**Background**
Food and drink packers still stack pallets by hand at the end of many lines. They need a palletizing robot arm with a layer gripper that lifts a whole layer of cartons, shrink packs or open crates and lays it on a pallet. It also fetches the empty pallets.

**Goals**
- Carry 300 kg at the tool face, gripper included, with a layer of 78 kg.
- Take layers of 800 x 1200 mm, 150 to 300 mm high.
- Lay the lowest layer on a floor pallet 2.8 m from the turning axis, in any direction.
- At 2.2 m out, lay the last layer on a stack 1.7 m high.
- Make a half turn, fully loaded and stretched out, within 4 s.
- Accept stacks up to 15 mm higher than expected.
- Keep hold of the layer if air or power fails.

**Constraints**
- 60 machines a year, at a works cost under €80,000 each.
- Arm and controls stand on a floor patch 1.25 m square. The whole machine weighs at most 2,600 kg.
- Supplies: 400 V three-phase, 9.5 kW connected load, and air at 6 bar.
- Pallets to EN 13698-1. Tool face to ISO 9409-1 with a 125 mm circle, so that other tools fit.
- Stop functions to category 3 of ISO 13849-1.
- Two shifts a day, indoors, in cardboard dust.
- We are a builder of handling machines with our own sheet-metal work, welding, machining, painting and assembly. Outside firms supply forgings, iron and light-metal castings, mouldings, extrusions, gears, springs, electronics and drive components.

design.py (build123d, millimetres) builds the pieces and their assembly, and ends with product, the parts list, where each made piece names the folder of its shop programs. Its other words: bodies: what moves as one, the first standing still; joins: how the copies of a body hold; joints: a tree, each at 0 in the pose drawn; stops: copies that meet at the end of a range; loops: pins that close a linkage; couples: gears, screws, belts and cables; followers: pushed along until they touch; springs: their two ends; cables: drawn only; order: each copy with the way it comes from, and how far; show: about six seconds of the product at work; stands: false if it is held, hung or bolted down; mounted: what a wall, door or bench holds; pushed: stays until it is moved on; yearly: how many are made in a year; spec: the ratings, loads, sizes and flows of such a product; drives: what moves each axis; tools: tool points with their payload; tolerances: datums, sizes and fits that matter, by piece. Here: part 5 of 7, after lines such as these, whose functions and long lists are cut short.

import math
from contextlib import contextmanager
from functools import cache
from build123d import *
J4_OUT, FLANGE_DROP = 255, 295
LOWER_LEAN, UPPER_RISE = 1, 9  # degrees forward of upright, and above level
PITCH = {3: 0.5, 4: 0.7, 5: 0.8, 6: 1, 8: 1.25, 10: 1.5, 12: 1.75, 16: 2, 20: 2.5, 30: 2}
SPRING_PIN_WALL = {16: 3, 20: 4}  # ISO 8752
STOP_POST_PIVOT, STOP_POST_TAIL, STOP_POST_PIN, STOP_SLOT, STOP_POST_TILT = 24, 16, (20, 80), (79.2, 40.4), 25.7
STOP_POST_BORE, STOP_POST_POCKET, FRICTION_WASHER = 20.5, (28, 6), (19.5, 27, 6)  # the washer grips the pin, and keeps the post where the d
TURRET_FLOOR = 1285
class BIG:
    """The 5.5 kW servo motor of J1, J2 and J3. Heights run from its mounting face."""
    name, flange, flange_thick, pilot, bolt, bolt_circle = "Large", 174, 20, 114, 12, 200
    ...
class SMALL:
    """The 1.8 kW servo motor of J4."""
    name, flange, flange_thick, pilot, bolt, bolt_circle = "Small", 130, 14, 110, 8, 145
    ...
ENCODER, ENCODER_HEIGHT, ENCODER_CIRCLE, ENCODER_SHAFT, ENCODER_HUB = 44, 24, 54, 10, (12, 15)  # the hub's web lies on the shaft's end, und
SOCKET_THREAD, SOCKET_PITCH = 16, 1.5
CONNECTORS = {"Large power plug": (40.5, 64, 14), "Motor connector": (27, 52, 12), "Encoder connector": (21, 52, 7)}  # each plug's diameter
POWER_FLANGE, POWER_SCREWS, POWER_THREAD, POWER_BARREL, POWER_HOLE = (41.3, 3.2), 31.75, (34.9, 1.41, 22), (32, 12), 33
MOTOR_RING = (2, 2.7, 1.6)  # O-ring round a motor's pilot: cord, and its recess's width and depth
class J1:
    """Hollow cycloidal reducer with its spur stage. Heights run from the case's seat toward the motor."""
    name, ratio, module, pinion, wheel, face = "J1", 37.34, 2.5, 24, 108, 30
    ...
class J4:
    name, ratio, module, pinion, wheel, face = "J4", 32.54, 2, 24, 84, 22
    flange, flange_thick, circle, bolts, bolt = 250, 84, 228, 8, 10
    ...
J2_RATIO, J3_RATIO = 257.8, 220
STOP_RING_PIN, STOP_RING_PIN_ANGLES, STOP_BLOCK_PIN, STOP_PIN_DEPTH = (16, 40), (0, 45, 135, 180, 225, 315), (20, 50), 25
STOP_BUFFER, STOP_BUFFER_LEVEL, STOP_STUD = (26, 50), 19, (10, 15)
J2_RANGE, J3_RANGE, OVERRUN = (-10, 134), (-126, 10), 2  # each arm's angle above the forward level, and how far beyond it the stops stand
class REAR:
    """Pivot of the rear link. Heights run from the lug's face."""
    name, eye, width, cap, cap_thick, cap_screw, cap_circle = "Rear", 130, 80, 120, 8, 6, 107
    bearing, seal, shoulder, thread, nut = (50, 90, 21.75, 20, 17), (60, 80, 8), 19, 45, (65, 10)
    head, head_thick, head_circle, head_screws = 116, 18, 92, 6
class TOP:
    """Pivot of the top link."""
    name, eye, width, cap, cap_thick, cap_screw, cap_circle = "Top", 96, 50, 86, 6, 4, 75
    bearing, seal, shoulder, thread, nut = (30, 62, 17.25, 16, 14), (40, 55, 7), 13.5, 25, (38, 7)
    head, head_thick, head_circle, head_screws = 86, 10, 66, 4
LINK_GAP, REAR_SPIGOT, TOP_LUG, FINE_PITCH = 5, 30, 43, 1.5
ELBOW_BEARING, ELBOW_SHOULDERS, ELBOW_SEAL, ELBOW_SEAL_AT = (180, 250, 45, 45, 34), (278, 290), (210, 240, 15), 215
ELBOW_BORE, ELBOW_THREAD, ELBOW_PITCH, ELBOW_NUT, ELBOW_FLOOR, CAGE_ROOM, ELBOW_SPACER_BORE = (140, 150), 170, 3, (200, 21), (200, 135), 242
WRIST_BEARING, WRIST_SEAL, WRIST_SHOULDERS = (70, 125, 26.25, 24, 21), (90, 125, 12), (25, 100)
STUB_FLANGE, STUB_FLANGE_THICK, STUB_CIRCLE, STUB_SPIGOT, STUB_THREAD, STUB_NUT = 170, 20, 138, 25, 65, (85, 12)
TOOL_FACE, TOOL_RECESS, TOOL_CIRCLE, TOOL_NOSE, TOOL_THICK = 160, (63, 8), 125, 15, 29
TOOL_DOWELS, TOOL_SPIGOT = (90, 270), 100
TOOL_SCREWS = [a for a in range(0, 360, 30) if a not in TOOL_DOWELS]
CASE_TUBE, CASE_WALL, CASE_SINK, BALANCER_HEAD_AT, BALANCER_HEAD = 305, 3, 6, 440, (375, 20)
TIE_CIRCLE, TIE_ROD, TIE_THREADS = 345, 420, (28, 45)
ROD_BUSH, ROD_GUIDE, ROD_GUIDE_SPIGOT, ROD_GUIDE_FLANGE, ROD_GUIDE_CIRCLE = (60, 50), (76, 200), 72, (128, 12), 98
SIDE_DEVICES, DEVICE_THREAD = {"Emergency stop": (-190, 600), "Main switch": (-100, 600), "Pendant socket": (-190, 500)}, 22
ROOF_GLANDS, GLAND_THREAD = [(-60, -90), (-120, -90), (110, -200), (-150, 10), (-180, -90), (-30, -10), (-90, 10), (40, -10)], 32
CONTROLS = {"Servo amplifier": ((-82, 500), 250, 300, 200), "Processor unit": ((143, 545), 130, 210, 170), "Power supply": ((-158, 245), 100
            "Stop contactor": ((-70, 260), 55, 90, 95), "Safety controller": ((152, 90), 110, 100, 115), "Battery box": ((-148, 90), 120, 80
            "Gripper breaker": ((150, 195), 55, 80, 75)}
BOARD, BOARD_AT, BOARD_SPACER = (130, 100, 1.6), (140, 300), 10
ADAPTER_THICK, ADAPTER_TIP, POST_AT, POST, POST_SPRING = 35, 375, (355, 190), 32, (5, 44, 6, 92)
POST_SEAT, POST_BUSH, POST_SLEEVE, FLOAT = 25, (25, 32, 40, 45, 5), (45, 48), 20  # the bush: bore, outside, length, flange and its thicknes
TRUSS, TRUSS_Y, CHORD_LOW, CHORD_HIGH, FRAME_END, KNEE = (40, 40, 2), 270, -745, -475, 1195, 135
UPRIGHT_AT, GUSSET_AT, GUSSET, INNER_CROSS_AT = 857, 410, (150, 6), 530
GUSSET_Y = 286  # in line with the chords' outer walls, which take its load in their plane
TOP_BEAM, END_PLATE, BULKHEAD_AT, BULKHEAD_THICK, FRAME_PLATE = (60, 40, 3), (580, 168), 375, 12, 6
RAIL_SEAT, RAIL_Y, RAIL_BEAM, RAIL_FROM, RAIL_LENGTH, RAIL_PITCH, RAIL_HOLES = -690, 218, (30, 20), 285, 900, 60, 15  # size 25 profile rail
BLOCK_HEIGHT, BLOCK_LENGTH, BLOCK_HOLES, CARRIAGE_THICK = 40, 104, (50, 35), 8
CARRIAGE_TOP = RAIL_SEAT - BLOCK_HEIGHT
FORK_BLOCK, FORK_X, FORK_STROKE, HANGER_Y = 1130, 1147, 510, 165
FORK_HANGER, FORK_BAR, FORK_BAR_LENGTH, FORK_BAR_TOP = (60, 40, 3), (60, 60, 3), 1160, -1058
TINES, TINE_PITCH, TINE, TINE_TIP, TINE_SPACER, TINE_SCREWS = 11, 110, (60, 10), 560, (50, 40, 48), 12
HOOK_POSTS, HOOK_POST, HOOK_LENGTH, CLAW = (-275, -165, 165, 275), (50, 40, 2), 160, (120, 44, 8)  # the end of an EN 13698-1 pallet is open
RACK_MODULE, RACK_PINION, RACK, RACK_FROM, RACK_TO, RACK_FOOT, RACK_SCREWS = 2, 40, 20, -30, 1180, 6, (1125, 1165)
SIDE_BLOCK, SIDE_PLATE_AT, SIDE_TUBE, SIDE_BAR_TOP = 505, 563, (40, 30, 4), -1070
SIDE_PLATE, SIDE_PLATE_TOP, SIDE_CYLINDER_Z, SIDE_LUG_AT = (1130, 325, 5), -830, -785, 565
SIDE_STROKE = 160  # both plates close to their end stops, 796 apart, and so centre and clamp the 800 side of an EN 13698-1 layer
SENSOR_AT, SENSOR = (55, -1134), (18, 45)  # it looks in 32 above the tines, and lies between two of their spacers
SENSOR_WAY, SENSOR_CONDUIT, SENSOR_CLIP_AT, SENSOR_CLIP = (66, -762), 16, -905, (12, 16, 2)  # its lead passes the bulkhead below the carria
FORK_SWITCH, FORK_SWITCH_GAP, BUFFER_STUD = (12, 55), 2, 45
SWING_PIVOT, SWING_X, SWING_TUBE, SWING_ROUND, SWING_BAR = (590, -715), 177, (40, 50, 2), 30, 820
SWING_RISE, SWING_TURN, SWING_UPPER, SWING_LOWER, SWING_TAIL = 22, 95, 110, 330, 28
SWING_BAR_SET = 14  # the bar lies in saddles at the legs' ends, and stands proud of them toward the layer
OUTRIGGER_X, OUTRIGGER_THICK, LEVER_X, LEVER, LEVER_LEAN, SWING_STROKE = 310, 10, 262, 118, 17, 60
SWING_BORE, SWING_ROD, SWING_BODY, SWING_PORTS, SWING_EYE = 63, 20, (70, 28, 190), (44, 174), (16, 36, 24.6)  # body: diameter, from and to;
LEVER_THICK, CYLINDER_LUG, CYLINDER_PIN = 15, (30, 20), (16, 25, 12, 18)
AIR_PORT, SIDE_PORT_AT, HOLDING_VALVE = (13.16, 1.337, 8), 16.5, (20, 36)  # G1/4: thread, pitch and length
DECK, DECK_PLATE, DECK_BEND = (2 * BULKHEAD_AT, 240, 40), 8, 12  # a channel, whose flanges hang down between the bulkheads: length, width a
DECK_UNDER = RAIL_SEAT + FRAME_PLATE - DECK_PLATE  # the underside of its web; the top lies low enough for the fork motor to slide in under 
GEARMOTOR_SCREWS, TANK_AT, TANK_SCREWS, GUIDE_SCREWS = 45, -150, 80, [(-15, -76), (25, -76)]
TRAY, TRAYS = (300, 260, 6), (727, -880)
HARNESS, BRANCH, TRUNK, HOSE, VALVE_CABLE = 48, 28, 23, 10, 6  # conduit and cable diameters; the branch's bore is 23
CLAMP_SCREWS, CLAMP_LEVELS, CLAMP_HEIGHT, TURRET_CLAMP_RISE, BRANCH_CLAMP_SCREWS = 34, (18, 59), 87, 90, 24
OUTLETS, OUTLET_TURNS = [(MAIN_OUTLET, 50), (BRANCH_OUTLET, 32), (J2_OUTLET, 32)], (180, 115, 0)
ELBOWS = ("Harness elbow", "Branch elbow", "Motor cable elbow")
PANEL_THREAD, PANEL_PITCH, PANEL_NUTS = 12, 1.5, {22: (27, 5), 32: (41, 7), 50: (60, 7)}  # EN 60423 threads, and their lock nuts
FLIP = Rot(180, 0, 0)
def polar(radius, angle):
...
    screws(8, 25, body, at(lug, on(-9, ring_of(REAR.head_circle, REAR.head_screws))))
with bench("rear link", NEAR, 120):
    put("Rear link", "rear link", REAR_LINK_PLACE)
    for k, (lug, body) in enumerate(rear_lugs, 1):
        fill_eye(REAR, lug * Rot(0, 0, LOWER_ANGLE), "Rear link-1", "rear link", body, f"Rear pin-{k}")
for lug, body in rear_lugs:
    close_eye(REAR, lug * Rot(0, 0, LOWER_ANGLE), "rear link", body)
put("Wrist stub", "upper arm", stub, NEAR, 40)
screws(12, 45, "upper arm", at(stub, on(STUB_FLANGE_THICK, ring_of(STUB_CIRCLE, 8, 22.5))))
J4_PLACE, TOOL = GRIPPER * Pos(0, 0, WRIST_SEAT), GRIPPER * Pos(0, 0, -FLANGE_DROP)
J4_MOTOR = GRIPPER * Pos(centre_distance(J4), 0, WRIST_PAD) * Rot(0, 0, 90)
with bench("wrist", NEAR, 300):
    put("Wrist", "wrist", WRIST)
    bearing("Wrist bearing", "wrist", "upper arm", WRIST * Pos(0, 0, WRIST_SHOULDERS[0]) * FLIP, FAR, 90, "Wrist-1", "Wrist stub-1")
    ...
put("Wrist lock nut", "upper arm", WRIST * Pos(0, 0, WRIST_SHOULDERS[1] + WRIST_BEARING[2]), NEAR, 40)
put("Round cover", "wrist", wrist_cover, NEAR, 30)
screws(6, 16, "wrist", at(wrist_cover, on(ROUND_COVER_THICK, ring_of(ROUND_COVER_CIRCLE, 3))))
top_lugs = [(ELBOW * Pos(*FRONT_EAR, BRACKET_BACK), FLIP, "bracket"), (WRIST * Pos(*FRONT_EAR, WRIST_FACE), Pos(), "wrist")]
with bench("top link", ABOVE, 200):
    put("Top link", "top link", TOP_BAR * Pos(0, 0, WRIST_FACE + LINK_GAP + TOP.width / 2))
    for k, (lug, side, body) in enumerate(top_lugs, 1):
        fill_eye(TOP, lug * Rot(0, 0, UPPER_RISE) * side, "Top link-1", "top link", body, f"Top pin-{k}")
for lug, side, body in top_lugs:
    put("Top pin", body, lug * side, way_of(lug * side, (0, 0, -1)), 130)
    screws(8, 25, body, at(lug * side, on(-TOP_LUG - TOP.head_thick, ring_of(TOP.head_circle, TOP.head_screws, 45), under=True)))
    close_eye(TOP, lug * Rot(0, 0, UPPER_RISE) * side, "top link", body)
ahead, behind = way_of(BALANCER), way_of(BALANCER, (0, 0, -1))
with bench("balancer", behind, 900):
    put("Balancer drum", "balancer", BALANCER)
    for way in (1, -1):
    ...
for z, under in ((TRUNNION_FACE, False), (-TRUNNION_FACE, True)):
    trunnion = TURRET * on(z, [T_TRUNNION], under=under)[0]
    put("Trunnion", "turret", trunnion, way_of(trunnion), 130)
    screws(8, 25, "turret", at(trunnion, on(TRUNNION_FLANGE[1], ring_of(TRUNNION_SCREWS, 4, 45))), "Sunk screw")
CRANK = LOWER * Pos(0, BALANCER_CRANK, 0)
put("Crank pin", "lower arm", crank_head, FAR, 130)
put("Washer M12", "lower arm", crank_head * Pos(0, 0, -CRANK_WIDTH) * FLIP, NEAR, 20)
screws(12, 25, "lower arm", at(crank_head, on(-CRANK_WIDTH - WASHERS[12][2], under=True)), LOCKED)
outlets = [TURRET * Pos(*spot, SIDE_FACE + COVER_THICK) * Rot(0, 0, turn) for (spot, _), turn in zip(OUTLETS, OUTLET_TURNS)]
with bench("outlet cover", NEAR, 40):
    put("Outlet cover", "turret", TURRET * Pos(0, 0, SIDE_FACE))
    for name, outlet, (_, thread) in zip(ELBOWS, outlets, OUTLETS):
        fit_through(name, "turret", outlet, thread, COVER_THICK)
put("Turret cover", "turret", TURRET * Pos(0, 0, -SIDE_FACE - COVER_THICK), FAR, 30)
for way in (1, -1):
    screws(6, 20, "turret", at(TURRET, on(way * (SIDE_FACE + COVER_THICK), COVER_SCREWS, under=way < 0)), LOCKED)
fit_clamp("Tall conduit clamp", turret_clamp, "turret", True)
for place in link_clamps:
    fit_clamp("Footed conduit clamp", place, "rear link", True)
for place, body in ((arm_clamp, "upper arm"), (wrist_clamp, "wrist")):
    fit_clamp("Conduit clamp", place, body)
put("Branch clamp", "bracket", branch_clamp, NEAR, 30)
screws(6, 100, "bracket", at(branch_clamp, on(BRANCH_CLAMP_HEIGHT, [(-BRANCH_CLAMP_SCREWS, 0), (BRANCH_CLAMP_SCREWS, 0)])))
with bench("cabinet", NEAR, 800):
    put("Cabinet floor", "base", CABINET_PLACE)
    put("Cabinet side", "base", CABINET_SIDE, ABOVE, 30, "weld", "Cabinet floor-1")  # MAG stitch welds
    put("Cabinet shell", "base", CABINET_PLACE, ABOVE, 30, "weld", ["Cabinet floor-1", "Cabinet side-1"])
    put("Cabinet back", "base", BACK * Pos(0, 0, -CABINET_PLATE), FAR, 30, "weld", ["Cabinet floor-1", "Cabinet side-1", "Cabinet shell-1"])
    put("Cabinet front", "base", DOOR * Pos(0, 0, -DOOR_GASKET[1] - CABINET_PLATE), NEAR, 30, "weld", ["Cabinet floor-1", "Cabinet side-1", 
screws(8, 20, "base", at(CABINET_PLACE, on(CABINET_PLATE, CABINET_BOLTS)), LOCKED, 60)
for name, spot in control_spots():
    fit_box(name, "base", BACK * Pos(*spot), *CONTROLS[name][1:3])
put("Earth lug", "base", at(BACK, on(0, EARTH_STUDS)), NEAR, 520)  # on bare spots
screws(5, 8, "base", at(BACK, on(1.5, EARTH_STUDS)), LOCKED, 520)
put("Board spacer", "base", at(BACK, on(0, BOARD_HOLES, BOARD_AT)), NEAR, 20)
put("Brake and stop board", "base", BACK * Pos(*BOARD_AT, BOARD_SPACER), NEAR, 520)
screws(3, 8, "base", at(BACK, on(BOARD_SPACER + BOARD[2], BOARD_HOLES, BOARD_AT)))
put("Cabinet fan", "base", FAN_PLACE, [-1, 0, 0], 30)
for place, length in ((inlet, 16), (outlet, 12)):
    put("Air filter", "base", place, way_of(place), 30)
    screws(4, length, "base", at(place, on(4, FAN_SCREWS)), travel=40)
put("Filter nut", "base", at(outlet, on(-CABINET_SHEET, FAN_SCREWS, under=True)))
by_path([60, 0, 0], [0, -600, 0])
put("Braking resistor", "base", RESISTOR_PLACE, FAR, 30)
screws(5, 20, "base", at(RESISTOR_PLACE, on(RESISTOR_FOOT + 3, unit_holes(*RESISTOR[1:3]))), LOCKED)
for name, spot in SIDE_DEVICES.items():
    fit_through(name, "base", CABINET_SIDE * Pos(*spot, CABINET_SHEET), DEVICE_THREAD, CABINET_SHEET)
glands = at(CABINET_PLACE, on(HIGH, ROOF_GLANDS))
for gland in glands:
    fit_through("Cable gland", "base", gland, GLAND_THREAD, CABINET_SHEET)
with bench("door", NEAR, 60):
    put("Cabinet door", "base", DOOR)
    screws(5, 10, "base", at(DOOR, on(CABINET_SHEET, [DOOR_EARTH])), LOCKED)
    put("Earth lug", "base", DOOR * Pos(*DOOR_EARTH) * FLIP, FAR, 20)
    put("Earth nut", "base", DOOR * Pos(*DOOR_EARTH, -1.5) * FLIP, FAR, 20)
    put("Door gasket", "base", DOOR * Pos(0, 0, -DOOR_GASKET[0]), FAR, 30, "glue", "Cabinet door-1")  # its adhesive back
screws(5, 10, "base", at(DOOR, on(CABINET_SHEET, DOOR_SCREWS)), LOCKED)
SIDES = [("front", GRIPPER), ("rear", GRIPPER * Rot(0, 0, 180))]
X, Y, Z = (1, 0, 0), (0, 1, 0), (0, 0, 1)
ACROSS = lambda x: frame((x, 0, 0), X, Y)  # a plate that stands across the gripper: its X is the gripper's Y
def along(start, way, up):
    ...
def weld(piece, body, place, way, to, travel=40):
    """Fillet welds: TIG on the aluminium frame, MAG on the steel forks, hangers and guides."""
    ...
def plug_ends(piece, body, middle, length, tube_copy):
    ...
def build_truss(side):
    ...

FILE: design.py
def build_frame():
    """The members across are welded to one truss, and the other is then brought up to them."""
    trusses, across, sleeves = [build_truss(GRIPPER)], [], []
    for k, (name, side) in enumerate(SIDES):
        bulkhead = weld("Bulkhead", "gripper", side * ACROSS(BULKHEAD_AT), FAR, [trusses[0]["low"], trusses[0]["gusset"][k]])
        inner = weld("Inner cross tube", "gripper", side * along((INNER_CROSS_AT, GUSSET[1] / 2 - GUSSET_Y, CROSS_Z), Y, Z), FAR, trusses[0]["gusset"][k])
        across.append((bulkhead, inner, weld("Cross tube", "gripper", side * along((UPRIGHT_AT, HALF - TRUSS_Y, CROSS_Z), Y, Z), FAR, trusses[0]["upright"][k])))
    weld("Deck", "gripper", GRIPPER * Pos(0, 0, DECK_UNDER), ABOVE, [bulkhead for bulkhead, *_ in across], 300)
    with bench("second truss", FAR, 60):
        trusses.append(build_truss(SIDES[1][1]))
    lows, highs = [t["low"] for t in trusses], [t["high"] for t in trusses]
    for k, ((name, side), (bulkhead, inner, cross)) in enumerate(zip(SIDES, across)):
        gusset = trusses[1]["gusset"][1 - k]
        joins.extend([[bulkhead, lows[1], "weld"], [bulkhead, gusset, "weld"], [inner, gusset, "weld"], [cross, trusses[1]["upright"][1 - k], "weld"]])
        beams = [weld("Rail beam", "gripper", side * Pos(BEAM_FROM, s * RAIL_Y, RAIL_SEAT), BELOW, [bulkhead, inner, cross], 100) for s in (1, -1)]
        weld("End plate", "gripper", side * ACROSS(FRAME_END), way_of(side, X), lows + [trusses[0]["post"][k], trusses[1]["post"][1 - k]] + beams)
        top = weld("Top beam", "gripper", side * along((POST_AT[0], -TRUSS_Y - HALF, BEAM_TOP - TOP_BEAM[1] / 2), Y, Z), ABOVE, highs + [bulkhead])
        sleeves += weld("Post sleeve", "gripper", at(side, on(SLEEVE_TOP, [(POST_AT[0], s * POST_AT[1]) for s in (1, -1)])), ABOVE, top, 60)
        weld(("Box tray", "Valve tray")[k], "gripper", GRIPPER * Pos(TRAYS[k], 0, CROSS_Z + HALF), ABOVE, cross)
        for s in (1, -1):
            weld("Outrigger", "gripper", side * frame((s * OUTRIGGER_X + OUTRIGGER_THICK / 2, 0, 0), (-1, 0, 0), (0, -1, 0)), way_of(side, (0, -1, 0)), [lows[k], highs[k]])
        weld("Cylinder lug", "gripper", side * frame((LEVER_FACE - CYLINDER_LUG[1], -TRUSS_Y, CHORD_LOW + HALF), X, Y), way_of(side, (0, -1, 0)), [lows[k], highs[k]], 50)
    for sleeve, place in zip(sleeves, places["Post sleeve"]):
        put("Post bush", "gripper", place, ABOVE, 60, "press", sleeve)


def fit_rails(name, side):
    for s in (1, -1):
        rail = side * Pos(0, s * RAIL_Y, RAIL_SEAT) * FLIP
        _, fork, plate_block = put_unit([("Profile rail", "gripper", rail * Pos(RAIL_FROM, 0, 0)), ("Rail block", f"{name} fork", rail * Pos(FORK_BLOCK, 0, 0)),
                                         ("Rail block", f"{name} side plate", rail * Pos(SIDE_BLOCK, 0, 0))], BELOW, 90)
        spots = [RAIL_FROM + x for x in RAIL_SCREWS]
        covered = [x for x in spots if min(abs(x - FORK_BLOCK), abs(x - SIDE_BLOCK)) < BLOCK_LENGTH / 2 + 6]
        for group in ([x for x in spots if x not in covered], covered):
            screws(6, 30, "gripper", at(rail, on(13, [(x, 0) for x in group])), travel=90)
        benches[-1][-1]["aside"] = {fork: way_of(side, (-150, 0, 0)), plate_block: way_of(side, (150, 0, 0))}


def screw_to_blocks(body, side, x):
    for row in (block_screws(x)[:4], block_screws(x)[4:]):
        screws(6, 16, body, at(side, on(CARRIAGE_TOP - CARRIAGE_THICK, row, under=True)), travel=60)

def build_fork(name, side):
    body, under, bar_under = f"{name} fork", CARRIAGE_TOP - CARRIAGE_THICK, FORK_BAR_TOP - FORK_BAR[1]
    tine_top = bar_under - TINE_SPACER[2]
    with bench(body, BELOW, 100):
        carriage = put("Fork carriage", body, side * Pos(0, 0, under))
        hangers = [weld("Fork hanger", body, side * along((FORK_X, s * HANGER_Y, FORK_BAR_TOP), Z, Y), BELOW, carriage) for s in (1, -1)]
        bar = weld("Fork bar", body, side * along((FORK_X, -FORK_BAR_LENGTH / 2, FORK_BAR_TOP - FORK_BAR[1] / 2), Y, Z), BELOW, hangers)
        for y in HOOK_POSTS:
            post = weld("Hook post", body, side * along((FORK_X, y, bar_under - HOOK_LENGTH), Z, Y), BELOW, bar)
            weld("Pallet claw", body, side * Pos(FORK_X + HOOK_POST[0] / 2 + 4, y, bar_under - HOOK_LENGTH - CLAW[2]), BELOW, post)
        put("Nut bar", body, side * Pos(FORK_X, 0, bar_under + FORK_BAR[2]) * Rot(0, 0, 90), way_of(side, Y), FORK_BAR_LENGTH)
        plug_ends("Square plug", body, side * Pos(FORK_X, 0, FORK_BAR_TOP - FORK_BAR[1] / 2) * UPRIGHT, FORK_BAR_LENGTH, bar)
        put("Tine spacer", body, at(side, on(tine_top, [(FORK_X, y) for y in TINE_YS])), BELOW, 30)
        put("Tine", body, at(side, on(tine_top, [(0, y) for y in TINE_YS])), BELOW, 30)
        screws(8, 70, body, at(side, on(tine_top - TINE[1], [(FORK_X + s * TINE_SCREWS, y) for y in TINE_YS for s in (1, -1)], under=True)), "Sunk screw")
        put("Rack foot", body, side * Pos(0, RACK_Y, CARRIAGE_TOP), ABOVE, 20)
    screw_to_blocks(body, side, FORK_BLOCK)
    rack = put("Rack", body, side * Pos(0, -PITCH_RADIUS, RACK_LOW), way_of(side, X), RACK_TO - RACK_FROM + 40)
    screws(8, 30, body, at(side, on(under, [(x, RACK_Y) for x in RACK_SCREWS], under=True)), travel=60)
    return rack


def fit_holding_valve(body, port):
    put("Holding valve", body, port, way_of(port), 20)


def build_side_plate(name, side):
    body, under, x = f"{name} side plate", CARRIAGE_TOP - CARRIAGE_THICK, SIDE_PLATE_AT + SIDE_TUBE[1] / 2
    out, inward, near = way_of(side, X), way_of(side, (-1, 0, 0)), -way_of(side, Y)[1]
    cylinder = side * Pos(BULKHEAD_AT, 0, SIDE_CYLINDER_Z) * Rot(0, 90, 0)
    unit = put_unit([("Side cylinder", "gripper", cylinder), ("Side cylinder rod", body, cylinder)], inward, 160)
    by_path(way_of(side, (BULKHEAD_AT - SIDE_LUG_AT - 25, 0, 0)), [0, 0, -150])
    screws(6, 25, "gripper", at(cylinder, on(BULKHEAD_THICK, square_of(19, 19))), LOCKED, 200)
    fit_holding_valve("gripper", cylinder * side_ports()[0])
    with bench(body, out, 40):
        carriage = put("Side carriage", body, side * Pos(0, 0, under))
        weld("Rod lug", body, side * ACROSS(SIDE_LUG_AT), BELOW, carriage)
        hangers = [weld("Side hanger", body, side * along((x, s * HANGER_Y, SIDE_BAR_TOP), Z, (-1, 0, 0)), BELOW, carriage) for s in (1, -1)]
        length, level = TUBES["Side bar"][1], SIDE_BAR_TOP - SIDE_TUBE[0] / 2
        bar = weld("Side bar", body, side * along((x, -length / 2, level), Y, (-1, 0, 0)), BELOW, hangers)
        plug_ends("Side bar plug", body, side * frame((x, 0, level), Y, Z), length, bar)
        clip = side * frame((x, near * (HANGER_Y - SIDE_TUBE[0] / 2), SENSOR_CLIP_AT), (0, -near, 0), Vector(X).rotate(Axis.Y, 60))  # on the inner face of the near hanger
        put("Conduit clip", body, clip, way_of(clip), 20)
        screws(5, 10, body, at(clip, on(SENSOR_CLIP[2] + 1)), LOCKED)
    screw_to_blocks(body, side, SIDE_BLOCK)
    put("Rod nut", body, cylinder * Pos(0, 0, SIDE_LUG_AT - BULKHEAD_AT + CARRIAGE_THICK), out, 25)
    face = side * frame((SIDE_PLATE_AT, 0, 0), (-1, 0, 0), (0, -1, 0))
    put("Side plate", body, face, inward, 30)
    screws(4, 10, body, at(face, on(SIDE_PLATE[2], SIDE_PLATE_SCREWS)), "Sunk screw")
    put("Layer sensor", body, face * Pos(*SENSOR_AT, SIDE_PLATE[2]) * FLIP, out, 20)
    put("Sensor nut", body, face * Pos(*SENSOR_AT) * FLIP, out, 65)
    return unit


def build_swing(name, side):
    body, out = f"{name} swing guide", way_of(side, (0, -1, 0))
    pivot = side * frame((0, -SWING_PIVOT[0], SWING_PIVOT[1]), (-1, 0, 0), (0, -1, 0))  # X outward, Y up
    arm = pivot * Rot(0, 0, SWING_RISE)
    leg = arm * Pos(SWING_UPPER, 0, 0) * Rot(0, 0, -SWING_TURN)
    ends = [pivot * turn for turn in (Pos(), FLIP)]
    for end, outrigger in zip(ends, (2, 1)):
        put("Swing bush", "gripper", end * Pos(0, 0, OUTRIGGER_X - OUTRIGGER_THICK / 2) * FLIP, way_of(end, (0, 0, -1)), 20, "press", f"Outrigger-{outrigger + 2 * (name == 'rear')}")
    with bench(body, out, 100):
        shaft = put("Swing shaft", body, pivot)
        legs = []
        for s in (1, -1):
            upper = weld("Swing arm", body, arm * Pos(-SWING_TAIL, 0, s * SWING_X) * UPRIGHT, way_of(pivot, (0, 0, s)), shaft, 160)
            legs.append(weld("Swing leg", body, leg * Pos(0, 0, s * SWING_X) * UPRIGHT, way_of(pivot, (0, 0, s)), upper, 50))
        saddle = leg * Pos(SWING_LOWER, -SWING_BAR_SET, 0)
        bar = weld("Swing bar", body, saddle, way_of(leg, X), legs)
        weld("Swing lever", body, pivot * Rot(0, 0, 90 + LEVER_LEAN) * Pos(0, 0, -LEVER_FACE), way_of(pivot), shaft, 60)
        plug_ends("Round plug", body, saddle, SWING_BAR, bar)
    for end in ends:
        put("Swing pivot screw", body, end * Pos(0, 0, SWING_SHAFT / 2), way_of(end), 45)
    cylinder = side * frame((LEVER_FACE + CYLINDER_PIN[1] / 2, -TRUSS_Y, LEVER_TIP[1]), (0, -1, 0), Z)
    unit = put_unit([("Swing cylinder", f"{name} swing cylinder", cylinder), ("Swing cylinder rod", f"{name} swing rod", cylinder)], way_of(side, X), 30)
    by_path(way_of(side, (0, -40, 0)), [0, 0, 300])
    fit_holding_valve(f"{name} swing cylinder", cylinder * swing_ports()[0])
    for y, pin_body in ((TRUSS_Y, "gripper"), (LEVER_TIP[0], body)):
        put("Cylinder pin", pin_body, side * frame((LEVER_FACE, -y, LEVER_TIP[1]), X, Y), way_of(side, X), 35)
        by_path(way_of(side, (70, 0, 0)), way_of(side, (0, -60, 0)), [0, 0, 300])
    return unit, pivot, cylinder


for name, angle in zip(("Tool dowel", "Diamond pin"), TOOL_DOWELS):
    put(name, "flange", TOOL * Pos(*polar(TOOL_CIRCLE / 2, angle), -20), BELOW, 30, "press", "Tool flange-1")
POSTS = [side * Pos(POST_AT[0], s * POST_AT[1], POST_SEAT - FLANGE_DROP - ADAPTER_THICK) for _, side in SIDES for s in (1, -1)]
with bench("adapter", BELOW, 50):
    put("Adapter plate", "flange", TOOL)
    put("Post", "flange", POSTS, BELOW, 40)
    screws(12, 40, "flange", at(TOOL, on(0, square_of(*POST_AT))), LOCKED)
screws(10, 50, "flange", at(TOOL, on(-ADAPTER_THICK, [polar(TOOL_CIRCLE / 2, a) for a in TOOL_SCREWS], under=True)))
side_cylinders, swings = [], []
DECK_TOP = GRIPPER * Pos(0, 0, RAIL_SEAT + FRAME_PLATE)
with bench("gripper", BELOW, 200):
    build_frame()
    for name, side in SIDES:
        put("Fork buffer", "gripper", [side * Pos(FRAME_END, *spot) * Rot(0, -90, 0) for spot in FORK_BUFFERS], way_of(side, (-1, 0, 0)), BUFFER_STUD + 5)
        put("Buffer nut", "gripper", at(side * ACROSS(FRAME_END), on(FRAME_PLATE, FORK_BUFFERS)), way_of(side, X), BUFFER_STUD)
        fit_rails(name, side)
        side_cylinders.append(build_side_plate(name, side))
    racks = [build_fork(name, side) for name, side in SIDES]
    gearmotor = put_unit([("Fork gearmotor", "gripper", DECK_TOP), ("Fork gearmotor shaft", "fork pinion", DECK_TOP)], ABOVE, 40)
    by_path([0, 0, 40], [0, -700, 0])
    screws(8, 20, "gripper", at(DECK_TOP, on(-DECK_PLATE, square_of(GEARMOTOR_SCREWS, 22), under=True)), LOCKED)
    put("Rack pinion", "fork pinion", GRIPPER * Pos(0, 0, RACK_LOW), BELOW, 50)
    put("Washer M10", "fork pinion", GRIPPER * Pos(0, 0, RACK_LOW) * FLIP, BELOW, 20)
    screws(10, 25, "fork pinion", at(GRIPPER, on(RACK_LOW - WASHERS[10][2], under=True)), LOCKED)
    put("Air tank", "gripper", DECK_TOP * Pos(TANK_AT, 0, 0), ABOVE, 200)
    screws(8, 20, "gripper", at(DECK_TOP, on(-DECK_PLATE, [(0, TANK_SCREWS), (0, -TANK_SCREWS)], (TANK_AT, 0), True)), LOCKED)
    for name, side in SIDES:
        put("Rack guide", "gripper", side * Pos(0, 0, DECK_UNDER), BELOW, 50)
        put("Washer M6", "gripper", at(side, on(DECK_UNDER - GUIDE_DEPTH, GUIDE_SCREWS, under=True)), BELOW, 20)
        screws(6, 50, "gripper", at(side, on(DECK_UNDER - GUIDE_DEPTH - WASHERS[6][2], GUIDE_SCREWS, under=True)), LOCKED)
        swings.append(build_swing(name, side))
        put("Fork switch", "gripper", side * Pos(*FORK_SWITCH_AT, RACK_LOW + RACK + FORK_SWITCH_GAP), ABOVE, 30)
        put("Fork switch nut", "gripper", side * Pos(*FORK_SWITCH_AT, RAIL_SEAT + FRAME_PLATE), ABOVE, 50)
    for name, (tray, spot, width, height, _) in GRIPPER_UNITS.items():
        fit_box(name, "gripper", GRIPPER * Pos(TRAYS[tray] + spot[0], spot[1], CROSS_Z + HALF + TRAY[2]), width, height)
    tray_earth = GRIPPER * Pos(TRAYS[0] + TRAY_EARTH[0], TRAY_EARTH[1], CROSS_Z + HALF + TRAY[2])
    put("Earth lug", "gripper", tray_earth, ABOVE, 20)  # on a bare spot
    screws(5, 8, "gripper", at(tray_earth, on(1.5)), LOCKED)
    put("Post spring", "gripper", [post * Pos(0, 0, -POST_SEAT - POST_ROOM) for post in POSTS], ABOVE, 20)
# The frame hangs on these washers, and rises against the springs only if it is set down on something.
post_ends, post_washers = [post * Pos(0, 0, -POST_LENGTH) * FLIP for post in POSTS], []
for end in post_ends:
    post_washers.append(put("Washer M12", "flange", end))
    by_path([0, 0, -20], way_of(end, (BEAM_FROM - POST_AT[0] - 25, 0, 0)), [0, 0, -900])
screws(12, 40, "flange", [end * Pos(0, 0, WASHERS[12][2]) for end in post_ends], LOCKED)


# ================================================================ the product
STEEL = 0.00785  # grams in a cubic millimetre
YELLOW, DARK, GREY, BLACK, RED = "#e8c400 paint", "#45474b paint", "#8d8a88 paint", "#18191b paint", "#d0141c plastic"


def made(material, finish, *names):
    return {name: {"folder": name.lower().replace(" ", "_"), "material": material, "finish": finish} for name in names}


def bought(name, grams, finish="steel", material="steel", threads=()):
    return {"bought": name, "grams": grams, "finish": finish, "material": material, **({"threads": list(threads)} if threads else {})}


def threads(d, points, start, end, male=False, pitch=None):
    return [{"male": male, "d": d, "pitch": pitch or PITCH[d], "from": [x, y, start], "to": [x, y, end]} for x, y in points]


def bore_thread(place, d, depth, pitch=None):
    """A female thread that goes in at that place."""
    return {"male": False, "d": d, "pitch": pitch or PITCH[d], "from": point(place, 0, 0, 0), "to": point(place, 0, 0, -depth)}


def port_threads(ports):
    return [bore_thread(port, AIR_PORT[0], AIR_PORT[2] + 2, AIR_PORT[1]) for port in ports]


def rings(name, sold_as, grams, outer=0.4):
    return {f"{name} {ring} ring": bought(sold_as, round(grams * share), "ground steel", "bearing steel 100Cr6") for ring, share in (("outer", outer), ("inner", 1 - outer))}


def seal(size):
    return bought("rotary shaft seal {} x {} x {}, type A, NBR".format(*size), round(0.06 * size[1] * size[2]), "black rubber", "rubber NBR")


def motor_pieces(m, rating, brake, bearings, grams):
    size, centre = m.name, [(0, 0)]
    motor, held = f"frameless servo motor {m.stator} x {m.stack}, {rating}, 400 V, thermistor", f"spring-applied brake {brake} N m, 24 V"
    return {**made("aluminium A356", BLACK, f"{size} motor housing", f"{size} brake housing"), **made("alloy steel 42CrMo4", "steel", f"{size} motor shaft"), **made("PC-ABS V0" if m is BIG else "PA12", RED, f"{size} encoder cap"),
            f"{size} motor stator": bought(motor, grams[0], "copper", "laminated steel, potted copper"), f"{size} motor rotor": bought(motor, grams[1], "nickel", "steel, neodymium magnets"),
            f"{size} brake": bought(held, grams[2], "zinc steel", threads=threads(3, ring_of(ENCODER_CIRCLE, 2, 90), m.brake_length, m.brake_length - 5.5)), f"{size} brake disc": bought(held, grams[3], "blackened steel"),
            **rings(f"{size} front bearing", "ball bearing {}-2RS, {} x {} x {}".format(bearings[0], *m.front), 4 * m.front[1]), **rings(f"{size} rear bearing", "ball bearing {}-2RS, {} x {} x {}".format(bearings[1], *m.rear), 2.4 * m.rear[1]),
            f"{size} motor seal": seal(m.seal), f"{size} motor O-ring": bought(f"O-ring {m.pilot} x {MOTOR_RING[0]}, NBR", 1.5, "black rubber", "rubber NBR"),
            f"{size} bearing spring": {**bought(f"disc spring for a bearing of {m.rear[1]}, 0.5 thick", 2, "blackened steel", "spring steel"), "flexible": True},
            **{f"{size} {name} key": bought("parallel key DIN 6885 A {} x {} x {}".format(*m.key[:2], length), round((length - 0.2 * m.key[0]) * m.key[0] * m.key[1] * STEEL, 1)) for name, (_, length) in zip(("gear", "brake"), shaft_keys(m))}}


def hollow_reducer(j, rating, grams, finish):
    name, (face, _, sleeve) = f"hollow cycloidal reducer {rating} N m, {j.ratio} to 1", hollow_levels(j)
    carrier = threads(j.carrier_bolt, [polar(j.carrier_circle / 2, a) for a in j.carrier_angles], face, face + (-40 if j is J1 else 20))
    ports = [bore_thread(place, 8, 10, 1) for place in j4_case_ports() if j is J4]
    return {f"{j.name} reducer case": bought(name, grams[0], finish, threads=ports), f"{j.name} reducer carrier": bought(name, grams[1], threads=carrier),
            f"{j.name} reducer sleeve": bought(name, grams[2], threads=threads(j.sleeve_bolt, ring_of(j.sleeve_circle, 6), sleeve, sleeve - 20))}


def arm_reducer(axis, ratio):
    name = f"cycloidal reducer 5390 N m, 13475 N m in acceleration, {ratio} to 1"
    return {f"{axis} reducer case": bought(name, 28000, YELLOW), f"{axis} reducer carrier": bought(name, 42000), f"{axis} reducer input gear": bought(name, 600)}


def lock_nut(d, size, pitch):
    return bought(f"self-locking bearing nut M{d}x{pitch}", round(0.7 * (size[0] ** 2 - d ** 2) * size[1] * STEEL), "blackened steel", threads=threads(d, [(0, 0)], 0, size[1], pitch=pitch))


def spring_pin(d, length):
    wall = SPRING_PIN_WALL[d]
    return bought(f"slotted spring pin ISO 8752 {d} x {length}", round((math.pi * (d - wall) - 2) * wall * length * STEEL), "blackened steel", "spring steel")


def panel_thread(d):
    return threads(d, [(0, 0)], 0, -PANEL_THREAD, True, PANEL_PITCH)


def shoulder_screw(d, length, thread, thread_length):
    return bought(f"shoulder screw ISO 7379 {d} x {length}, M{thread}, thread lock", round(d * d * (length + 30) / 160), "blackened steel", threads=threads(thread, [(0, 0)], 0, -thread_length, True))


PIVOT_SCREW = (16, 13, 12, 18)
SIDE_CYLINDER_NAME, SWING_CYLINDER_NAME = f"ISO air cylinder 40 x {SIDE_STROKE}, two reed switches, 754 N at 6 bar", f"round air cylinder {SWING_BORE} x {SWING_STROKE} with eyes, two reed switches, 1870 N at 6 bar"
GEARMOTOR_NAME, RAIL_NAME, ENCODER_NAME = "bevel gear motor 400 V 0.55 kW, 40 N m at 120 rpm, with brake and encoder", f"profile rail 25, {RAIL_LENGTH} long, with two long carriages, 32.7 kN", "absolute multi-turn encoder, 20 bit, 5 V, battery-backed"
ROD_END_NAME = "rod end 30 with spherical plain bearing, PTFE lined, male M30x2, static 138 kN"
pieces = {
    **made("ductile iron", DARK, "Pedestal", "Pedestal head"),
    **made("ductile iron", YELLOW, "Turret", "Lower arm", "Elbow bracket", "Rear link"),
    **made("aluminium A356", YELLOW, "Upper arm", "Wrist", "Top link", "Balancer drum"),
    **made("aluminium 6061-T6", YELLOW, "Motor plate", "Wrist guard", "Elbow cover"),
    **made("aluminium 5052-H32", YELLOW, "Round cover", "Turret cover", "Outlet cover"),
    **made("aluminium 6061-T6", "#17181a anodised aluminium", "Rear pivot cap", "Top pivot cap"),
    **made("aluminium 6061-T6", "anodised aluminium", "Adapter plate", "Tine spacer"),
    **made("aluminium 6061-T6", "#a39c96 anodised aluminium", "Tine"),
    **made("aluminium 5052-H32", "#c4dbe6 anodised aluminium", "Side plate"),
    **made("alloy steel 42CrMo4", "blackened steel", "Rear pin", "Top pin", "Elbow stub", "Wrist stub", "Trunnion", "Crank pin", "Stop post"),
    **made("alloy steel 42CrMo4", "steel", "J1 pinion", "J4 pinion", "J1 centre wheel", "J4 centre wheel", "Rack pinion"),
    **made("steel C45", "blackened steel", "Tool flange", "Rack"),
    **made("hardened shaft steel", "chrome", "Balancer rod"), **made("stainless steel 303", "steel", "Post"),
    **made("structural steel S355", "blackened steel", "J1 cable tube", "J4 cable tube", "Balancer piston", "Rod guide", "Elbow spacer", "Stop ring", "Stop block"),
    **made("aluminium 3003-H14", "aluminium", "Stop buffer"),
    **made("structural steel S355", YELLOW, "Balancer head"),
    **made("spring steel", "blackened steel", "Balancer spring", "Middle balancer spring", "Inner balancer spring"), **made("spring steel", "steel", "Post spring"),
    **made("mild steel S235", BLACK, "Spring case", "Cabinet shell", "Cabinet side", "Cabinet floor", "Cabinet back", "Cabinet front", "Cabinet door"),
    **made("aluminium 6061-T6", GREY, "Low chord", "High chord", "Knee brace", "End post", "Upright", "Cross tube", "Inner cross tube", "Top beam", "Post sleeve", "Rail beam", "Cylinder lug"),
    **made("aluminium 5052-H32", GREY, "Gusset", "End plate", "Bulkhead", "Deck", "Box tray", "Valve tray", "Outrigger"), **made("mild steel S235", GREY, "Rack foot"),
    **made("steel C45", YELLOW, "Limit dog"),
    **made("mild steel S235", YELLOW, "Fork carriage", "Fork hanger", "Fork bar", "Hook post", "Pallet claw", "Side carriage", "Rod lug", "Side hanger", "Side bar", "Swing shaft", "Swing arm",
           "Swing leg", "Swing bar", "Swing lever"),
    **made("mild steel S235", "phosphated steel", "Nut bar"), **made("acetal (POM)", "black plastic", "Rack guide"), **made("FR4", "green plastic", "Brake and stop board"),
    **made("foam", "black rubber", "Door gasket"),
    **motor_pieces(BIG, "5.5 kW, 30 N m", 40, (6207, 6205), (7000, 4900, 2900, 350)), **motor_pieces(SMALL, "1.8 kW, 9 N m", 12, (6205, 6204), (2500, 1200, 1000, 130)),
    "Absolute encoder": bought(ENCODER_NAME, 90, "black plastic", "PBT-GF30"), "Absolute encoder disc": bought(ENCODER_NAME, 15),
    **{name: bought(sold_as, grams, "nickel", "zinc", threads(SOCKET_THREAD, [(0, 0)], 0, -8, True, SOCKET_PITCH)) for name, sold_as, grams in (
        ("Motor connector", "M23 keyed power connector, 3 poles, earth and 2 brake poles, panel socket and plug, 630 V 30 A", 120), ("Encoder connector", "M17 keyed signal connector, 12 poles, panel socket and plug", 60))},
    "Large power connector": bought("sealed box receptacle MIL-5015 MS3102 size 22, 3 poles, earth and 2 brake poles, 500 V 46 A", 55, "nickel", "aluminium",
                                    threads(POWER_THREAD[0], [(0, 0)], 6, POWER_THREAD[2], True, POWER_THREAD[1])),
    "Large power plug": bought("keyed plug MIL-5015 MS3106 size 22 with cable clamp, 3 poles, earth and 2 brake poles, 500 V 46 A", 135, "nickel", "aluminium",
                               threads(POWER_THREAD[0], [(0, 0)], 7, POWER_THREAD[2], False, POWER_THREAD[1])),
    "Motor earth lug": bought("bare ring terminal 2.5 mm2, M4", 1.2, "tin", "copper"),
    **hollow_reducer(J1, 4900, (48000, 62000, 9000), BLACK), **hollow_reducer(J4, 980, (8000, 10000, 1800), YELLOW), **arm_reducer("J2", J2_RATIO), **arm_reducer("J3", J3_RATIO),
    "Reducer O-ring": bought("O-ring 314 x 3.3, NBR", 11, "black rubber", "rubber NBR"),
    "Grease nipple": bought("grease nipple DIN 71412 A M8x1", 4, "zinc steel", threads=threads(8, [(0, 0)], 0, -6, True, 1)),
    "Small grease nipple": bought("grease nipple DIN 71412 A M6", 3, "zinc steel", threads=threads(6, [(0, 0)], 0, -6, True)),
    "Vent plug": bought("pressure relief plug M8x1, 0.1 bar", 5, "zinc steel", threads=threads(8, [(0, 0)], 0, -6, True, 1)),
    "Drain plug": bought("screw plug DIN 908 M8x1, with its seal", 6, "blackened steel", threads=threads(8, [(0, 0)], 0, -8, True, 1)),
    "Small vent plug": bought("pressure relief plug M6, 0.1 bar", 4, "zinc steel", threads=threads(6, [(0, 0)], 0, -6, True)),
    "Stop post pin": spring_pin(*STOP_POST_PIN), "Stop block pin": spring_pin(*STOP_BLOCK_PIN), "Stop ring pin": spring_pin(*STOP_RING_PIN),
    "Friction washer": bought("rubber washer {} x {} x {}, NBR 70".format(*FRICTION_WASHER), 2.1, "black rubber", "rubber NBR"),
    "J1 tube seal": seal(J1.seal), "J4 tube seal": seal(J4.seal), "Elbow seal": seal(ELBOW_SEAL), "Wrist seal": seal(WRIST_SEAL), "Rear pivot seal": seal(REAR.seal), "Top pivot seal": seal(TOP.seal),
    **rings("Elbow bearing", "taper roller bearing 32936, 180 x 250 x 45, static 735 kN", 6650, 0.33), **rings("Wrist bearing", "taper roller bearing 30214, 70 x 125 x 26.25", 1250, 0.33),
    **rings("Rear pivot bearing", "taper roller bearing 30210, 50 x 90 x 21.75", 540, 0.33), **rings("Top pivot bearing", "taper roller bearing 30206, 30 x 62 x 17.25", 230, 0.33),
    "Elbow lock nut": lock_nut(ELBOW_THREAD, ELBOW_NUT, ELBOW_PITCH), "Wrist lock nut": lock_nut(STUB_THREAD, STUB_NUT, 2), "Rear pivot lock nut": lock_nut(REAR.thread, REAR.nut, FINE_PITCH), "Top pivot lock nut": lock_nut(TOP.thread, TOP.nut, FINE_PITCH),
    "Trunnion bush": bought("graphite-plugged bronze bush 45 x 55 x 36", 220, "bronze", "bronze"), "Rod bush": bought("graphite-plugged bronze bush 50 x 60 x 50", 330, "bronze", "bronze"),
    "Swing bush": bought("flanged sintered bush 16 x 22 x 12", 18, "bronze", "sintered bronze"), "Post bush": bought("flanged graphite-plugged bronze bush 25 x 32 x 45", 140, "bronze", "bronze"),
    "Balancer rod end": bought(ROD_END_NAME, 680, "zinc steel", threads=threads(30, [(0, 0)], -45, -110, True)), "Rod end ball": bought(ROD_END_NAME, 270, "chrome", "bearing steel 100Cr6"),
    "Rod end nut": bought("thin hexagon nut ISO 8675 M30x2", 110, "zinc steel", threads=threads(30, [(0, 0)], 0, 15)),
    "Tie rod": bought(f"double-end stud M16 x {TIE_ROD}, class 10.9, thread lock", 660, "blackened steel",
                      threads=threads(16, [(0, 0)], -TIE_ROD, TIE_THREADS[0] - TIE_ROD, True) + threads(16, [(0, 0)], 0, -TIE_THREADS[1], True)), "Tie rod nut": {"bought": "ISO4032 M16"},
    "Filter nut": {"bought": "ISO4032 M4"}, "Earth nut": {"bought": "ISO4032 M5"}, "Buffer nut": {"bought": "ISO4032 M6"}, "Tool dowel": {"bought": "ISO2338 10x30"},
    "Diamond pin": bought("diamond locating pin 10 m6 x 30, hardened", 14), "Earth lug": bought("ring cable lug 6 mm2 for M5, serrated", 3, "tin", "copper"),
    "Round plug": bought("ribbed plug for tube 30 x 2", 4, "#e8c400 plastic", "LDPE"), "Square plug": bought("ribbed plug for box tube 60 x 60 x 3", 15, "black plastic", "LDPE"),
    "Side bar plug": bought("ribbed plug for box tube {} x {} x {}".format(*SIDE_TUBE), 6, "#2c62b0 plastic", "LDPE"),
    "Conduit clip": bought(f"P-clip {SENSOR_CONDUIT}, nylon, M5", 3, "black plastic", "PA6"),
    "Rod nut": bought("hexagon nut M12x1.25, thread lock", 15, "zinc steel", threads=threads(12, [(0, 0)], 0, 10, pitch=1.25)),
    **{f"Washer M{d}": bought("hardened washer {} x {} x {}".format(*size), round(math.pi / 4 * (size[1] ** 2 - size[0] ** 2) * size[2] * STEEL, 1), "zinc steel") for d, size in WASHERS.items()},
    "Swing pivot screw": shoulder_screw(*PIVOT_SCREW), "Cylinder pin": shoulder_screw(*CYLINDER_PIN),
    "Half-turn switch": bought("inductive proximity switch 24 V, pillar type, M16 stud", 300, "#8a8fa0 plastic", "PBT-GF30", threads(16, [(0, 0)], 0, -18, True)),
    **{name: bought(f"twin conduit clamp {HARNESS} and {BRANCH}{kind}", grams, "aluminium", "aluminium") for name, kind, grams in (("Conduit clamp", "", 350), ("Footed conduit clamp", " with foot", 230), ("Tall conduit clamp", " with riser", 630))},
    "Branch clamp": bought(f"conduit clamp {BRANCH} with riser", 130, "black plastic", "PA6"),
    **{name: bought(f"angled multi-pole panel connector M{d} with conduit adapter, 630 V" + ", with a coupling for the gripper's hose" * (name == ELBOWS[0]), 7 * d, BLACK, "aluminium", panel_thread(d)) for name, (_, d) in zip(ELBOWS, OUTLETS)},
    **{f"Panel nut M{d}": bought(f"earthing lock nut M{d}x1.5, with teeth that cut through paint", round((0.87 * flats ** 2 - 0.79 * d ** 2) * height * 0.0085, 1), "nickel", "brass",
                                 threads(d, [(0, 0)], 0, height, pitch=PANEL_PITCH))
       for d, (flats, height) in PANEL_NUTS.items()},
    "Servo amplifier": bought("four-axis servo amplifier 400 V, 3 x 40 A and 20 A peak, with heat sink", 14000, "#d8b820 plastic"), "Processor unit": bought("robot processor unit 24 V 60 W with fieldbus card", 3000, "#d8b820 plastic"),
    "Power supply": bought("power supply 230 V to 24 V 20 A, fused", 1300, "aluminium"), "Stop contactor": bought("safety contactor 400 V 32 A with mirror contact, coil 24 V", 550, "grey plastic"),
    "Gripper breaker": bought("three-pole circuit breaker 400 V 6 A", 350, "grey plastic"),
    "Safety controller": bought("safety controller 24 V 5 W, PL e, 20 inputs with test pulses, 6 outputs of 2 A, monitored reset", 500, "#d8b820 plastic", "PC"),
    "Braking resistor": bought("caged braking resistor 16 ohm 2 kW with thermal cut-out", 6000, "zinc steel"), "Battery box": bought("encoder battery box 6 V with four alkaline cells", 400, "black plastic"),
    "Transformer": bought("control transformer 400 V to 230 V 630 VA, fused", 9000, "blackened steel"),
    "Cabinet fan": bought("fan 120 x 38, 24 V 5 W, with guard", 250, "black plastic", "PBT-GF30", threads(4, FAN_SCREWS, 0, 12)),
    "Air filter": bought("louvred filter 150 x 150 with G3 mat, IP54", 150, "black plastic", "ABS V0"),
    "Board spacer": bought("hexagon standoff M3 x 10, male and female", 2, "brass", "brass", threads(3, [(0, 0)], 0, -5, True) + threads(3, [(0, 0)], BOARD_SPACER, BOARD_SPACER - 7)),
    "Cable gland": bought("strain relief gland M32, multi-hole insert", 25, "black plastic", "PA6", panel_thread(GLAND_THREAD)),
    "Emergency stop": bought("emergency stop button, 22 mm mount, two channels", 80, "red plastic", "PA6", panel_thread(DEVICE_THREAD)),
    "Main switch": bought("main switch and breaker 400 V 32 A, 22 mm mount", 260, "red plastic", "PA6", panel_thread(DEVICE_THREAD)),
    "Pendant socket": bought("teach pendant socket, 22 mm mount", 60, "nickel", "zinc", panel_thread(DEVICE_THREAD)),
    "Profile rail": bought(RAIL_NAME, 2890, "ground steel"), "Rail block": bought(RAIL_NAME, 690, "ground steel", threads=threads(6, square_of(BLOCK_HOLES[0] / 2, BLOCK_HOLES[1] / 2), BLOCK_HEIGHT, BLOCK_HEIGHT - 9)),
    "Fork buffer": bought(f"rubber buffer 20 x 18, stud M6 x {BUFFER_STUD}", 18, "black rubber", "rubber", threads(6, [(0, 0)], 0, -BUFFER_STUD, True)),
    "Layer sensor": bought("diffuse photoelectric sensor M18, 24 V, range 300, side lead", 40, "nickel", "brass", threads(SENSOR[0], [(0, 0)], 0, SENSOR[1] - 15, True, 1)),
    "Sensor nut": bought("lock nut M18x1", 8, "nickel", "brass", threads(SENSOR[0], [(0, 0)], 0, 4, pitch=1)),
    "Fork switch": bought("inductive proximity switch M12, 24 V, range 4", 25, "nickel", "brass", threads(FORK_SWITCH[0], [(0, 0)], 0, FORK_SWITCH[1] - 15, True, 1)),
    "Fork switch nut": bought("lock nut M12x1", 4, "nickel", "brass", threads(FORK_SWITCH[0], [(0, 0)], 0, 4, pitch=1)),
    "Fork gearmotor": bought(GEARMOTOR_NAME, 15000, "#6f8791 paint", "aluminium", threads(8, square_of(GEARMOTOR_SCREWS, 22), 0, 16)),
    "Fork gearmotor shaft": bought(GEARMOTOR_NAME, 800, threads=threads(10, [(0, 0)], GEARMOTOR_SHOULDER - RACK - PINION_HUB + 1, GEARMOTOR_SHOULDER - RACK - PINION_HUB + 23)),
    "Air tank": bought("air tank 3 l, 10 bar", 1900, "#6f8791 paint", "aluminium", threads(8, [(0, TANK_SCREWS), (0, -TANK_SCREWS)], 0, 14)),
    "Side cylinder": bought(SIDE_CYLINDER_NAME, 880, "anodised aluminium", "aluminium", threads(6, square_of(19, 19), 0, -16) + port_threads(side_ports())),
    "Side cylinder rod": bought(SIDE_CYLINDER_NAME, 460, "chrome", threads=threads(12, [(0, 0)], SIDE_LUG_AT - BULKHEAD_AT, SIDE_LUG_AT - BULKHEAD_AT + 24, True, 1.25)),
    "Swing cylinder": bought(SWING_CYLINDER_NAME, 1400, "anodised aluminium", "aluminium", port_threads(swing_ports())), "Swing cylinder rod": bought(SWING_CYLINDER_NAME, 700, "chrome"),

    "Holding valve": bought("pilot-operated check valve G1/4, banjo, 10 bar, with manual release", 60, "nickel", "brass", threads(AIR_PORT[0], [(0, 0)], 0, -AIR_PORT[2], True, AIR_PORT[1])),
    "Valve terminal": bought("valve terminal with fieldbus node, 8 coil outputs and a separate valve supply, four 5/3 valves 24 V, exhaust centre", 1650, "#9fb6c8 plastic", "aluminium"), "Filter regulator": bought("filter regulator G1/4, 6 bar", 450, "black plastic", "aluminium"),
    "Pressure switch": bought("pressure switch 24 V, 0 to 10 bar", 120, "#2c62b0 plastic", "PA6"), "I/O box": bought("fieldbus I/O box 24 V, 16 inputs, with two bus outlets", 700, "black plastic", "PA6"),
    "Motor starter": bought("positioning field inverter 400 V 0.75 kW with fieldbus node, encoder input and brake output", 1400, "black plastic", "aluminium"),
    "Dump valve": bought("two-channel soft-start and exhaust valve G1/4, 24 V, monitored, with silencer", 1100, "#9fb6c8 plastic", "aluminium"),
    **{name: {"bought": ("ISO10642 " if name.startswith("Sunk") else "ISO4762 ") + name.split()[-1], "finish": "blackened steel"} for name in places if name.startswith(("Cap screw", "Sunk screw", LOCKED, PATCHED))},
}
pieces["Stop buffer"]["threads"] = threads(STOP_STUD[0], [(0, 0)], -STUD_RELIEF, -STOP_STUD[1], True)
pieces["Stop block"]["threads"] = [bore_thread(buffer_place(), STOP_STUD[0], STOP_STUD[1] + 2)]


def hinge(name, on_body, moves, place, way=None, **more):
    return {"name": name, "type": "hinge", "on": on_body, "moves": moves, "at": point(place, 0, 0, 0), "axis": way or way_of(place), **more}


def slide(name, on_body, moves, place, way, **more):
    return {**hinge(name, on_body, moves, place, way, **more), "type": "slide"}


def loop(first, second, place):
    return {"between": [first, second], "at": point(place, 0, 0, 0), "axis": way_of(place)}


FORK_FEED = math.radians(PITCH_RADIUS)  # mm for each degree of the pinion
joints = [
    hinge("J1", "base", "turret", Pos(0, 0, TURRET_FLOOR), range=[-180, 180]),
    hinge("stop post", "base", "stop post", STOP_PIVOT, [1, 0, 0], range=[-STOP_POST_TILT, STOP_POST_TILT], holds_by=["Friction washer-1", "Stop post pin-1"]),
    hinge("J1 wheel", "base", "J1 wheel", Pos(0, 0, TURRET_FLOOR - 40)),
    hinge("J1 rotor", "base", "J1 rotor", J1_MOTOR * Pos(0, 0, 90), ABOVE),
    hinge("J2", "turret", "lower arm", J2_PLACE, FAR, range=[LOWER_ANGLE - end for end in J2_RANGE[::-1]]),
    hinge("J2 rotor", "turret", "J2 rotor", J2_MOTOR * Pos(0, 0, 90), FAR),
    hinge("elbow", "lower arm", "upper arm", in_ear(sum(ELBOW_SHOULDERS) / 2), FAR),
    # J2 and J3 each have the whole range, but the controller keeps 40 degrees between the arms (they meet at 34), and the gripper clear of turret and pedestal
    hinge("J3", "upper arm", "bracket", J3_PLACE, NEAR, range=[UPPER_RISE - end for end in J3_RANGE[::-1]]),
    hinge("J3 rotor", "bracket", "J3 rotor", J3_MOTOR * Pos(0, 0, 90), NEAR),
    hinge("rear link", "turret", "rear link", rear_lugs[0][0] * Pos(0, 0, 40), FAR),
    hinge("wrist", "upper arm", "wrist", WRIST * Pos(0, 0, 60), FAR),
    hinge("top link", "bracket", "top link", top_lugs[0][0] * Pos(0, 0, -30), FAR),
    hinge("J4", "wrist", "flange", J4_PLACE, range=[-270, 270]),
    slide("float", "flange", "gripper", GRIPPER * Pos(0, 0, SLEEVE_TOP - POST_BUSH[2] / 2), ABOVE, range=[0, FLOAT]),
    hinge("J4 wheel", "wrist", "J4 wheel", J4_PLACE),
    hinge("J4 rotor", "wrist", "J4 rotor", J4_MOTOR * Pos(0, 0, 60)),
    hinge("balancer", "turret", "balancer", BALANCER, FAR),
    slide("balancer rod", "balancer", "balancer rod", BALANCER * Pos(0, 0, BALANCER_HEAD_AT - ROD_GUIDE[1] / 2), ahead),
    # The forks are homed on their switches; their last 54 mm bring the claws under a 1200 pallet.
    hinge("forks", "gripper", "fork pinion", DECK_TOP, BELOW, range=[0, round(FORK_STROKE / FORK_FEED)]),
]
loops = [loop("rear link", "bracket", rear_lugs[1][0] * Pos(0, 0, 40)), loop("top link", "wrist", top_lugs[1][0] * Pos(0, 0, 30)), loop("balancer rod", "lower arm", CRANK)]
couples = [
    {"follows": "J1 wheel", "drive": "J1", "ratio": 1 - J1.ratio, "between": [j1_reducer[2], j1_reducer[0]], "unit": True},
    {"follows": "J1 rotor", "drive": "J1 wheel", "ratio": -J1.wheel / J1.pinion, "between": [j1_motor[2], j1_wheel]},
    {"follows": "J2 rotor", "drive": "J2", "ratio": J2_RATIO, "between": [j2_motor[2], j2_reducer[1]], "unit": True},
    {"follows": "J3 rotor", "drive": "J3", "ratio": -J3_RATIO, "between": [j3_motor[2], j3_reducer[1]], "unit": True},
    {"follows": "J4 wheel", "drive": "J4", "ratio": J4.ratio, "between": [j4_reducer[2], j4_reducer[1]], "unit": True},
    {"follows": "J4 rotor", "drive": "J4 wheel", "ratio": -J4.wheel / J4.pinion, "between": [j4_motor[2], j4_wheel]},
]
# The large motors give 30 N m, and 62 N m at the amplifier's 40 A; the gearing passes 84% of it. The reducer limits the rated torque of J2 and J3.
drives = [
    {"joint": "J1", "by": j1_motor[:2], "rated": 4100, "peak": 8500, "speed": 85, "brake": True},
    {"joint": "J2", "by": j2_motor[:2], "rated": 5390, "peak": 13400, "speed": 90, "brake": True},
    {"joint": "J3", "by": j3_motor[:2], "rated": 5390, "peak": 11400, "speed": 100, "brake": True},
    {"joint": "J4", "by": j4_motor[:2], "rated": 850, "peak": 2000, "speed": 190, "brake": True},
    {"joint": "forks", "by": gearmotor, "rated": 40, "peak": 70, "speed": 570, "brake": True},
]
stops = [*({"joint": "stop post", "at": way * STOP_POST_TILT, "between": ["Stop post-1", "Pedestal head-1"]} for way in (1, -1)),
         *({"joint": axis, "at": drawn - end - way * OVERRUN, "between": [ring, buffer]}
           for axis, drawn, ends, ring, buffers in (("J2", LOWER_ANGLE, J2_RANGE, j2_ring, j2_buffers), ("J3", UPPER_RISE, J3_RANGE, j3_ring, j3_buffers)) for end, way, buffer in zip(ends, (-1, 1), buffers)),
         {"joint": "float", "at": 0, "between": ["Post sleeve-1", post_washers[0]]}, {"joint": "float", "at": FLOAT, "between": ["Post bush-1", "Post-1"]}]
for (name, side), rack, cylinder, (swing_unit, pivot, swing_cylinder) in zip(SIDES, racks, side_cylinders, swings):
    inward, out = way_of(side, (-1, 0, 0)), way_of(swing_cylinder)
    joints += [
        slide(f"{name} fork", "gripper", f"{name} fork", side * Pos(FORK_BLOCK, 0, RAIL_SEAT - 15), inward),
        slide(f"{name} side plate", "gripper", f"{name} side plate", side * Pos(SIDE_BLOCK, 0, RAIL_SEAT - 15), inward, range=[0, SIDE_STROKE]),
        hinge(f"{name} swing guide", "gripper", f"{name} swing guide", pivot),
        hinge(f"{name} swing cylinder", "gripper", f"{name} swing cylinder", swing_cylinder, inward),
        slide(f"{name} swing", f"{name} swing cylinder", f"{name} swing rod", swing_cylinder * Pos(0, 0, SWING_BODY[2]), out, range=[0, SWING_STROKE]),
    ]
    loops.append(loop(f"{name} swing rod", f"{name} swing guide", swing_cylinder * Pos(0, 0, SWING_CYLINDER) * UPRIGHT))
    couples.append({"follows": f"{name} fork", "drive": "forks", "ratio": FORK_FEED, "between": [rack, "Rack pinion-1"]})
    drives += [{"joint": f"{name} side plate", "by": cylinder, "rated": 630, "peak": 630, "speed": 200}, {"joint": f"{name} swing", "by": swing_unit, "rated": 1680, "peak": 1870, "speed": 150}]
    stops += [{"joint": f"{name} side plate", "at": end, "between": cylinder} for end in (0, SIDE_STROKE)] + [{"joint": f"{name} swing", "at": end, "between": swing_unit} for end in (0, SWING_STROKE)]

# ---------------------------------------------------------------- cables and hoses
def via(body, place, *spot, way=None):
    """A station on a cable's way; without a direction it follows the stations beside it."""
    return body, Vector(point(place, *spot)), way and Vector(way_of(place, way))


def cable(d, *stations, finish="black rubber"):
    spots, through = [spot for _, spot, _ in stations], []
    for k, (body, spot, way) in enumerate(stations):
        way = way or sum(((b - a).normalized() for a, b in zip(spots[max(k - 1, 0):k + 1], spots[max(k, 1):k + 2])), Vector())
        through.append([body, [round(v, 2) for v in spot], [round(v, 4) for v in way.normalized()]])
    return {"d": d, "finish": finish, "through": through}


INTO, BACKWARD, AIR, BUS = (0, 0, -1), (-1, 0, 0), "#c8ccd0 plastic", "violet rubber"


def terminal(name, x, leaves, copy=0):
    """On a unit's row of terminals."""
    body, sizes = ("base", CONTROLS[name][1:]) if name in CONTROLS else ("gripper", GRIPPER_UNITS[name][2:])
    return via(body, places[name][copy], x, 28 - sizes[1] / 2, sizes[2], way=Z if leaves else INTO)


def board_plug(x, y, leaves):
    return via("base", places["Brake and stop board"][0], x, y, BOARD[2], way=Z if leaves else INTO)


def side_device(name, x, leaves):
    return via("base", places[name][0], x, 0, -45, way=INTO if leaves else Z)


def through_gland(k, x=0, y=0, way=Z):
    return [via("base", glands[k], x, y, z, way=way) for z in (-PANEL_THREAD - 5, 33)[::way[2]]]


def motor_plug(body, m, motor, k):
    """Into the power or the encoder plug."""
    name = ("Large power plug" if m is BIG else "Motor connector", "Encoder connector")[k]
    return via(body, motor * socket_places(m)[k], 0, 0, CONNECTORS[name][1], way=INTO)


def in_clamp(body, clamp, level, rise=0, sideways=0):
    return [via(body, clamp, x, sideways, CLAMP_LEVELS[level] + rise, way=X) for x in (-16, 16)]


def from_elbow(k):
    thread = OUTLETS[k][1]
    return via("turret", outlets[k], 1.2 * thread, 0, elbow_level(thread), way=X)


def from_floor(x):
    """A line of the cell, up between the far legs."""
    return [via("base", Pos(), x, 1000, 8, way=(0, -1, 0)), via("base", Pos(), x, 640, 90), via("base", Pos(), x, 340, 700), via("base", Pos(), x, 130, 880, way=(0, -1, 0))]
